**Product:** a replaceable gasket for DN63 CF knife-edge flange joints

**Who needs it and why**
- Laboratories and equipment builders who run ultra-high vacuum lines.
- They fit a new gasket each time a joint is opened, so it is a consumable.

**What it must fit (fixed by ISO 3669 flanges)**
- Two identical flanges in austenitic stainless steel.
- Recess diameter 82.5 to 82.6 mm in each flange.
- Knife edge tip on a 77.2 mm diameter, 0.65 mm below the flange face, flank 20°.
- Eight M8 bolts outside the recess, tightened to about 20 N·m. Tightening ends when the flange faces meet, or just before.
- Nominal line bore 63 mm.

**Goals and targets**
- Hold a base pressure of 1×10⁻¹³ mbar.
- Helium leak rate below 1×10⁻⁹ mbar·l/s, also after baking.
- Bakeout at 200 °C; cold service at −196 °C (liquid nitrogen).
- Drop into the recess by hand, with no more than 0.3 mm of play on the diameter.
- Leave at least 55 mm clear for instruments passed through the joint.
- Arrive ready to fit, with no cleaning by the user.
- Come out with ordinary hand tools, without touching the knife edge.

**Environment**
- Vacuum, residual air and inert gases inside; room air outside.
- No corrosive process gas.

**Volume and cost**
- 50,000 a year.
- A cheap product: buyers throw it away after one use.

**Maker**
- A metal pressing shop with its own washing and clean packing.
- Largest press: 45 tonnes.
- No labour for machining or deburring pieces one at a time by hand.

---

**What the two knife edges leave me**

The flanges fix most of this joint. Each tip lies 0.65 mm below its flange face, so when the faces meet the tips stand 2 × 0.65 = 1.3 mm apart. Whatever I put between them must be thicker than that, must yield under the edges, and must stay pressed against them through bakeout and liquid nitrogen.

The force comes from the bolts. With the usual torque factor of 0.2, one M8 bolt at 20 N·m pulls 20 / (0.2 × 0.008) = 12.5 kN, and eight pull about 100 kN. Spread along the knife line, π × 77.2 = 243 mm, that is about 410 N per mm. Air pressure on the sealed circle adds 0.101 × π/4 × 77.2² ≈ 470 N, which is too little to count on. The seal has to be made by the bolts.

**Which material can be bitten, baked and frozen**

An elastomer ring would need far less force and could be reused. But it is glassy at −196 °C, and helium permeates through it. So the gasket is metal.

Aluminium is soft and cheap. It grows about 23 millionths per kelvin against 16 for the flanges. From 20 to 200 °C, on the 77.2 mm knife line, that is 77.2 × 7×10⁻⁶ × 180 = 0.10 mm of sliding on the diameter at the very line that seals. Copper, at 17 millionths, slides 0.01 mm. I choose copper.

The grade is oxygen-free, because the bore and the faces inside the knife line sit in the vacuum and I want no oxide inclusions there. It stays bare: a plating would add a step, and a 200 °C bake doesn't call for one. The temper is quarter-hard. Harder strip would take more of the bolt load for the same bite; dead-soft strip would bend and mark more easily in handling and hold less pressure against the edge.

**A flat ring that reaches the recess wall**

The least copper would be a wire ring lying on the knife line. Take 2 mm wire on a 77.2 mm circle: its outside is 79.2 mm, which leaves 1.65 mm all round to an 82.5 mm recess. Nothing centres it, and nothing stops the copper from creeping outward once it is bitten. It also needs a joint in the wire, right across the seal.

A flat ring that fills the recess solves all three. I make the outside 82.4 mm, ±0.05. In the smallest recess, the largest ring has 0.05 mm of play; in the largest recess, the smallest ring has 0.25 mm. It drops in by hand, and the wall is close enough to stop the copper that the flanks push outward. Trapped copper can't flow away from the edge, and that keeps the contact pressure up.

Thickness follows from the 1.3 mm between the tips. At 1.5 mm each edge would sink only 0.1 mm before the faces meet, and the strip's own tolerance could use up half of that. At 3 mm each would have to sink 0.85 mm, and the bolts might never close the joint. At 2 mm each edge sinks (2.0 − 1.3) / 2 = 0.35 mm. With strip held to ±0.1 mm the bite at full closure runs from 0.30 to 0.40 mm.

The bore touches nothing. I set it at 63.4 mm, ±0.2, so that even the smallest ring, at 63.2 mm, is wider than the 63 mm line. Opening it further would gain next to nothing. The ring is then 9.5 mm wide, with 6.9 mm of it inside the knife line and 2.6 mm outside.

**One stroke, two rounded edges**

At 50,000 a year, turning loses. Even at one minute a ring it takes over 800 machine hours, and it leaves tool marks on the faces that seal. Pressing from cold-rolled strip keeps the rolled surface as the sealing surface, and at 20 strokes a minute the year's rings take about 42 hours.

A progressive die would pierce the bore at one station and cut the rim at the next. Concentricity would then depend on the strip feed, and the two rounded edges would land on opposite faces. A compound die cuts both in one stroke, which keeps them concentric and the ring flat. The cut is π × (82.4 + 63.4) = 458 mm long and 2 mm thick. At about 220 N/mm² in shear that is 202 kN, so with stripping added a 45 tonne press (441 kN) has ample reserve.

Soft copper draws down at the edge as the tool enters. I allow for this with a 0.4 mm radius on both edges of the upper face. The underside gets a 0.1 mm break from tumbling, because a standing burr could catch in the recess or shed copper into the vacuum. On the upper face the outer band is 2.6 − 0.4 = 2.2 mm of flat copper. With the smallest ring pushed fully to one side of the largest recess, 2.05 mm is left, so the knife never reaches the rounded edge. Either face can go up.

The radius does cost some guidance. When the second flange first touches, its recess covers 0.65 mm of the rim, and on the rounded side only 0.25 mm of that is straight wall. The flange must be brought up squarely.

Strip 88 mm wide at 85 mm pitch leaves webs of about 2.6 mm or more. The ring uses only 29% of it. The 63 mm slug can be cut into smaller gaskets, and the rest is scrap to be sold back.

After the press come tumbling in soft media, degreasing, a light etch, a rinse in deionised water and drying, all in batches. There is no anneal, which would take out the temper. I estimate that finishing removes up to 0.01 mm from each surface. The die therefore starts at 82.39 mm and wears larger, and the punch starts at 63.50 mm and wears smaller, so each wears across its tolerance. Each ring is checked for scratches and sealed in its own bag.

**Fitting it**

There are no bought parts, and nothing is assembled at the factory. The user:

1. cleans both knife edges, then lays the ring in one recess, holding it by its edges with gloves;
2. brings up the second flange and fits the bolts finger tight;
3. tightens crosswise in small steps, keeping the gap parallel, to about 20 N·m;
4. pumps down, tests with helium, bakes and tests again.

When the joint is opened, the ring stands about 1 mm out of the flange that keeps it. Pliers can grip that rim and tilt the ring out, away from the knife edge.

**Against the brief**

- Base pressure 1×10⁻¹³ mbar: to be tested. Bare, clean copper is the basis for it.
- Helium leak below 1×10⁻⁹ mbar·l/s, before and after baking: to be tested.
- 200 °C and −196 °C: copper suits both, and its growth nearly matches the flanges; tightness over the cycle is to be tested.
- Closure at about 20 N·m: to be tested, since friction and strip thickness both change it.
- Play up to 0.3 mm: met, 0.05 to 0.25 mm.
- Clear opening of 55 mm: met, 63.2 mm at the smallest.
- Ready to fit: covered by the cleaning and the sealed bag; the finishing loss and cleanliness are to be confirmed on the first rings.
- Removal with hand tools: to be tested.
- 50,000 a year, 45 tonnes, no hand deburring: met.
- Cheap: not costed. Each 39 g ring draws about 134 g of strip, so the price depends on using the slugs.

I accept some weak spots. Above 200 °C bare copper softens and creeps. A radial scratch across the knife line leaks. The ring has no feature to hold it in an upright flange, so the user needs clips there. And with a bore of 63.2 to 63.6 mm, it can't be relied on to pass a 63.5 mm tube.

design.py (build123d, millimetres) builds the pieces and their assembly, and ends with product, the parts list, where each made piece names the folder of its shop programs. Its other words: bodies: what moves as one, the first standing still; order: each copy with the way it comes from, and how far; part_of: the larger machine; yearly: how many are made in a year; spec: the ratings, loads, sizes and flows of such a product.

FILE: design.py
from build123d import *


OUTSIDE_D = 82.4  # centres in the 82.5 recess of a DN63 CF flange (ISO 3669)
OUTSIDE_TOLERANCE = 0.05  # each way
BORE_D = 63.4
BORE_TOLERANCE = 0.2  # each way
THICKNESS = 2.0  # both faces take the DN63 CF knife edge, on a circle of 77.2
DIE_ROLL = 0.4
EDGE_BREAK = 0.1  # deburred edges of the underside

MATERIAL = "copper OFHC"  # bare C10100, quarter-hard; the grade's name carries no temper


def make_gasket():
    with BuildPart() as gasket:
        with BuildSketch():
            Circle(OUTSIDE_D / 2)
            Circle(BORE_D / 2, mode=Mode.SUBTRACT)
        extrude(amount=THICKNESS)
        fillet(gasket.edges().group_by(Axis.Z)[-1], DIE_ROLL)
        chamfer(gasket.edges().group_by(Axis.Z)[0], EDGE_BREAK)
    return gasket.part


if __name__ == "__main__":
    assembly = Compound(children=[
        Location((0, 0, 0)) * make_gasket(),  # Gasket-1
    ])

product = {
    "name": "DN63 CF copper gasket",
    "yearly": 50000,
    "part_of": "DN63 CF flange joint",
    "pieces": {"Gasket": {"folder": "gasket", "material": MATERIAL, "finish": "copper"}},
    "bodies": {"gasket": ["Gasket-1"]},
    "order": [{"put": ["Gasket-1"]}],
    "spec": {
        "size": [OUTSIDE_D, OUTSIDE_D, THICKNESS],
        "grams": 39,
        "mates": [
            ["Gasket-1", "CF63 gasket", [0, 0, THICKNESS], [0, 0, 1]],
            ["Gasket-1", "CF63 gasket", [0, 0, 0], [0, 0, -1]],
        ],
        "vacuum": ["Gasket-1"],
        "mbar": 1e-13,
        "bake_c": 200,
        "range_c": [-196, 200],
    },
}
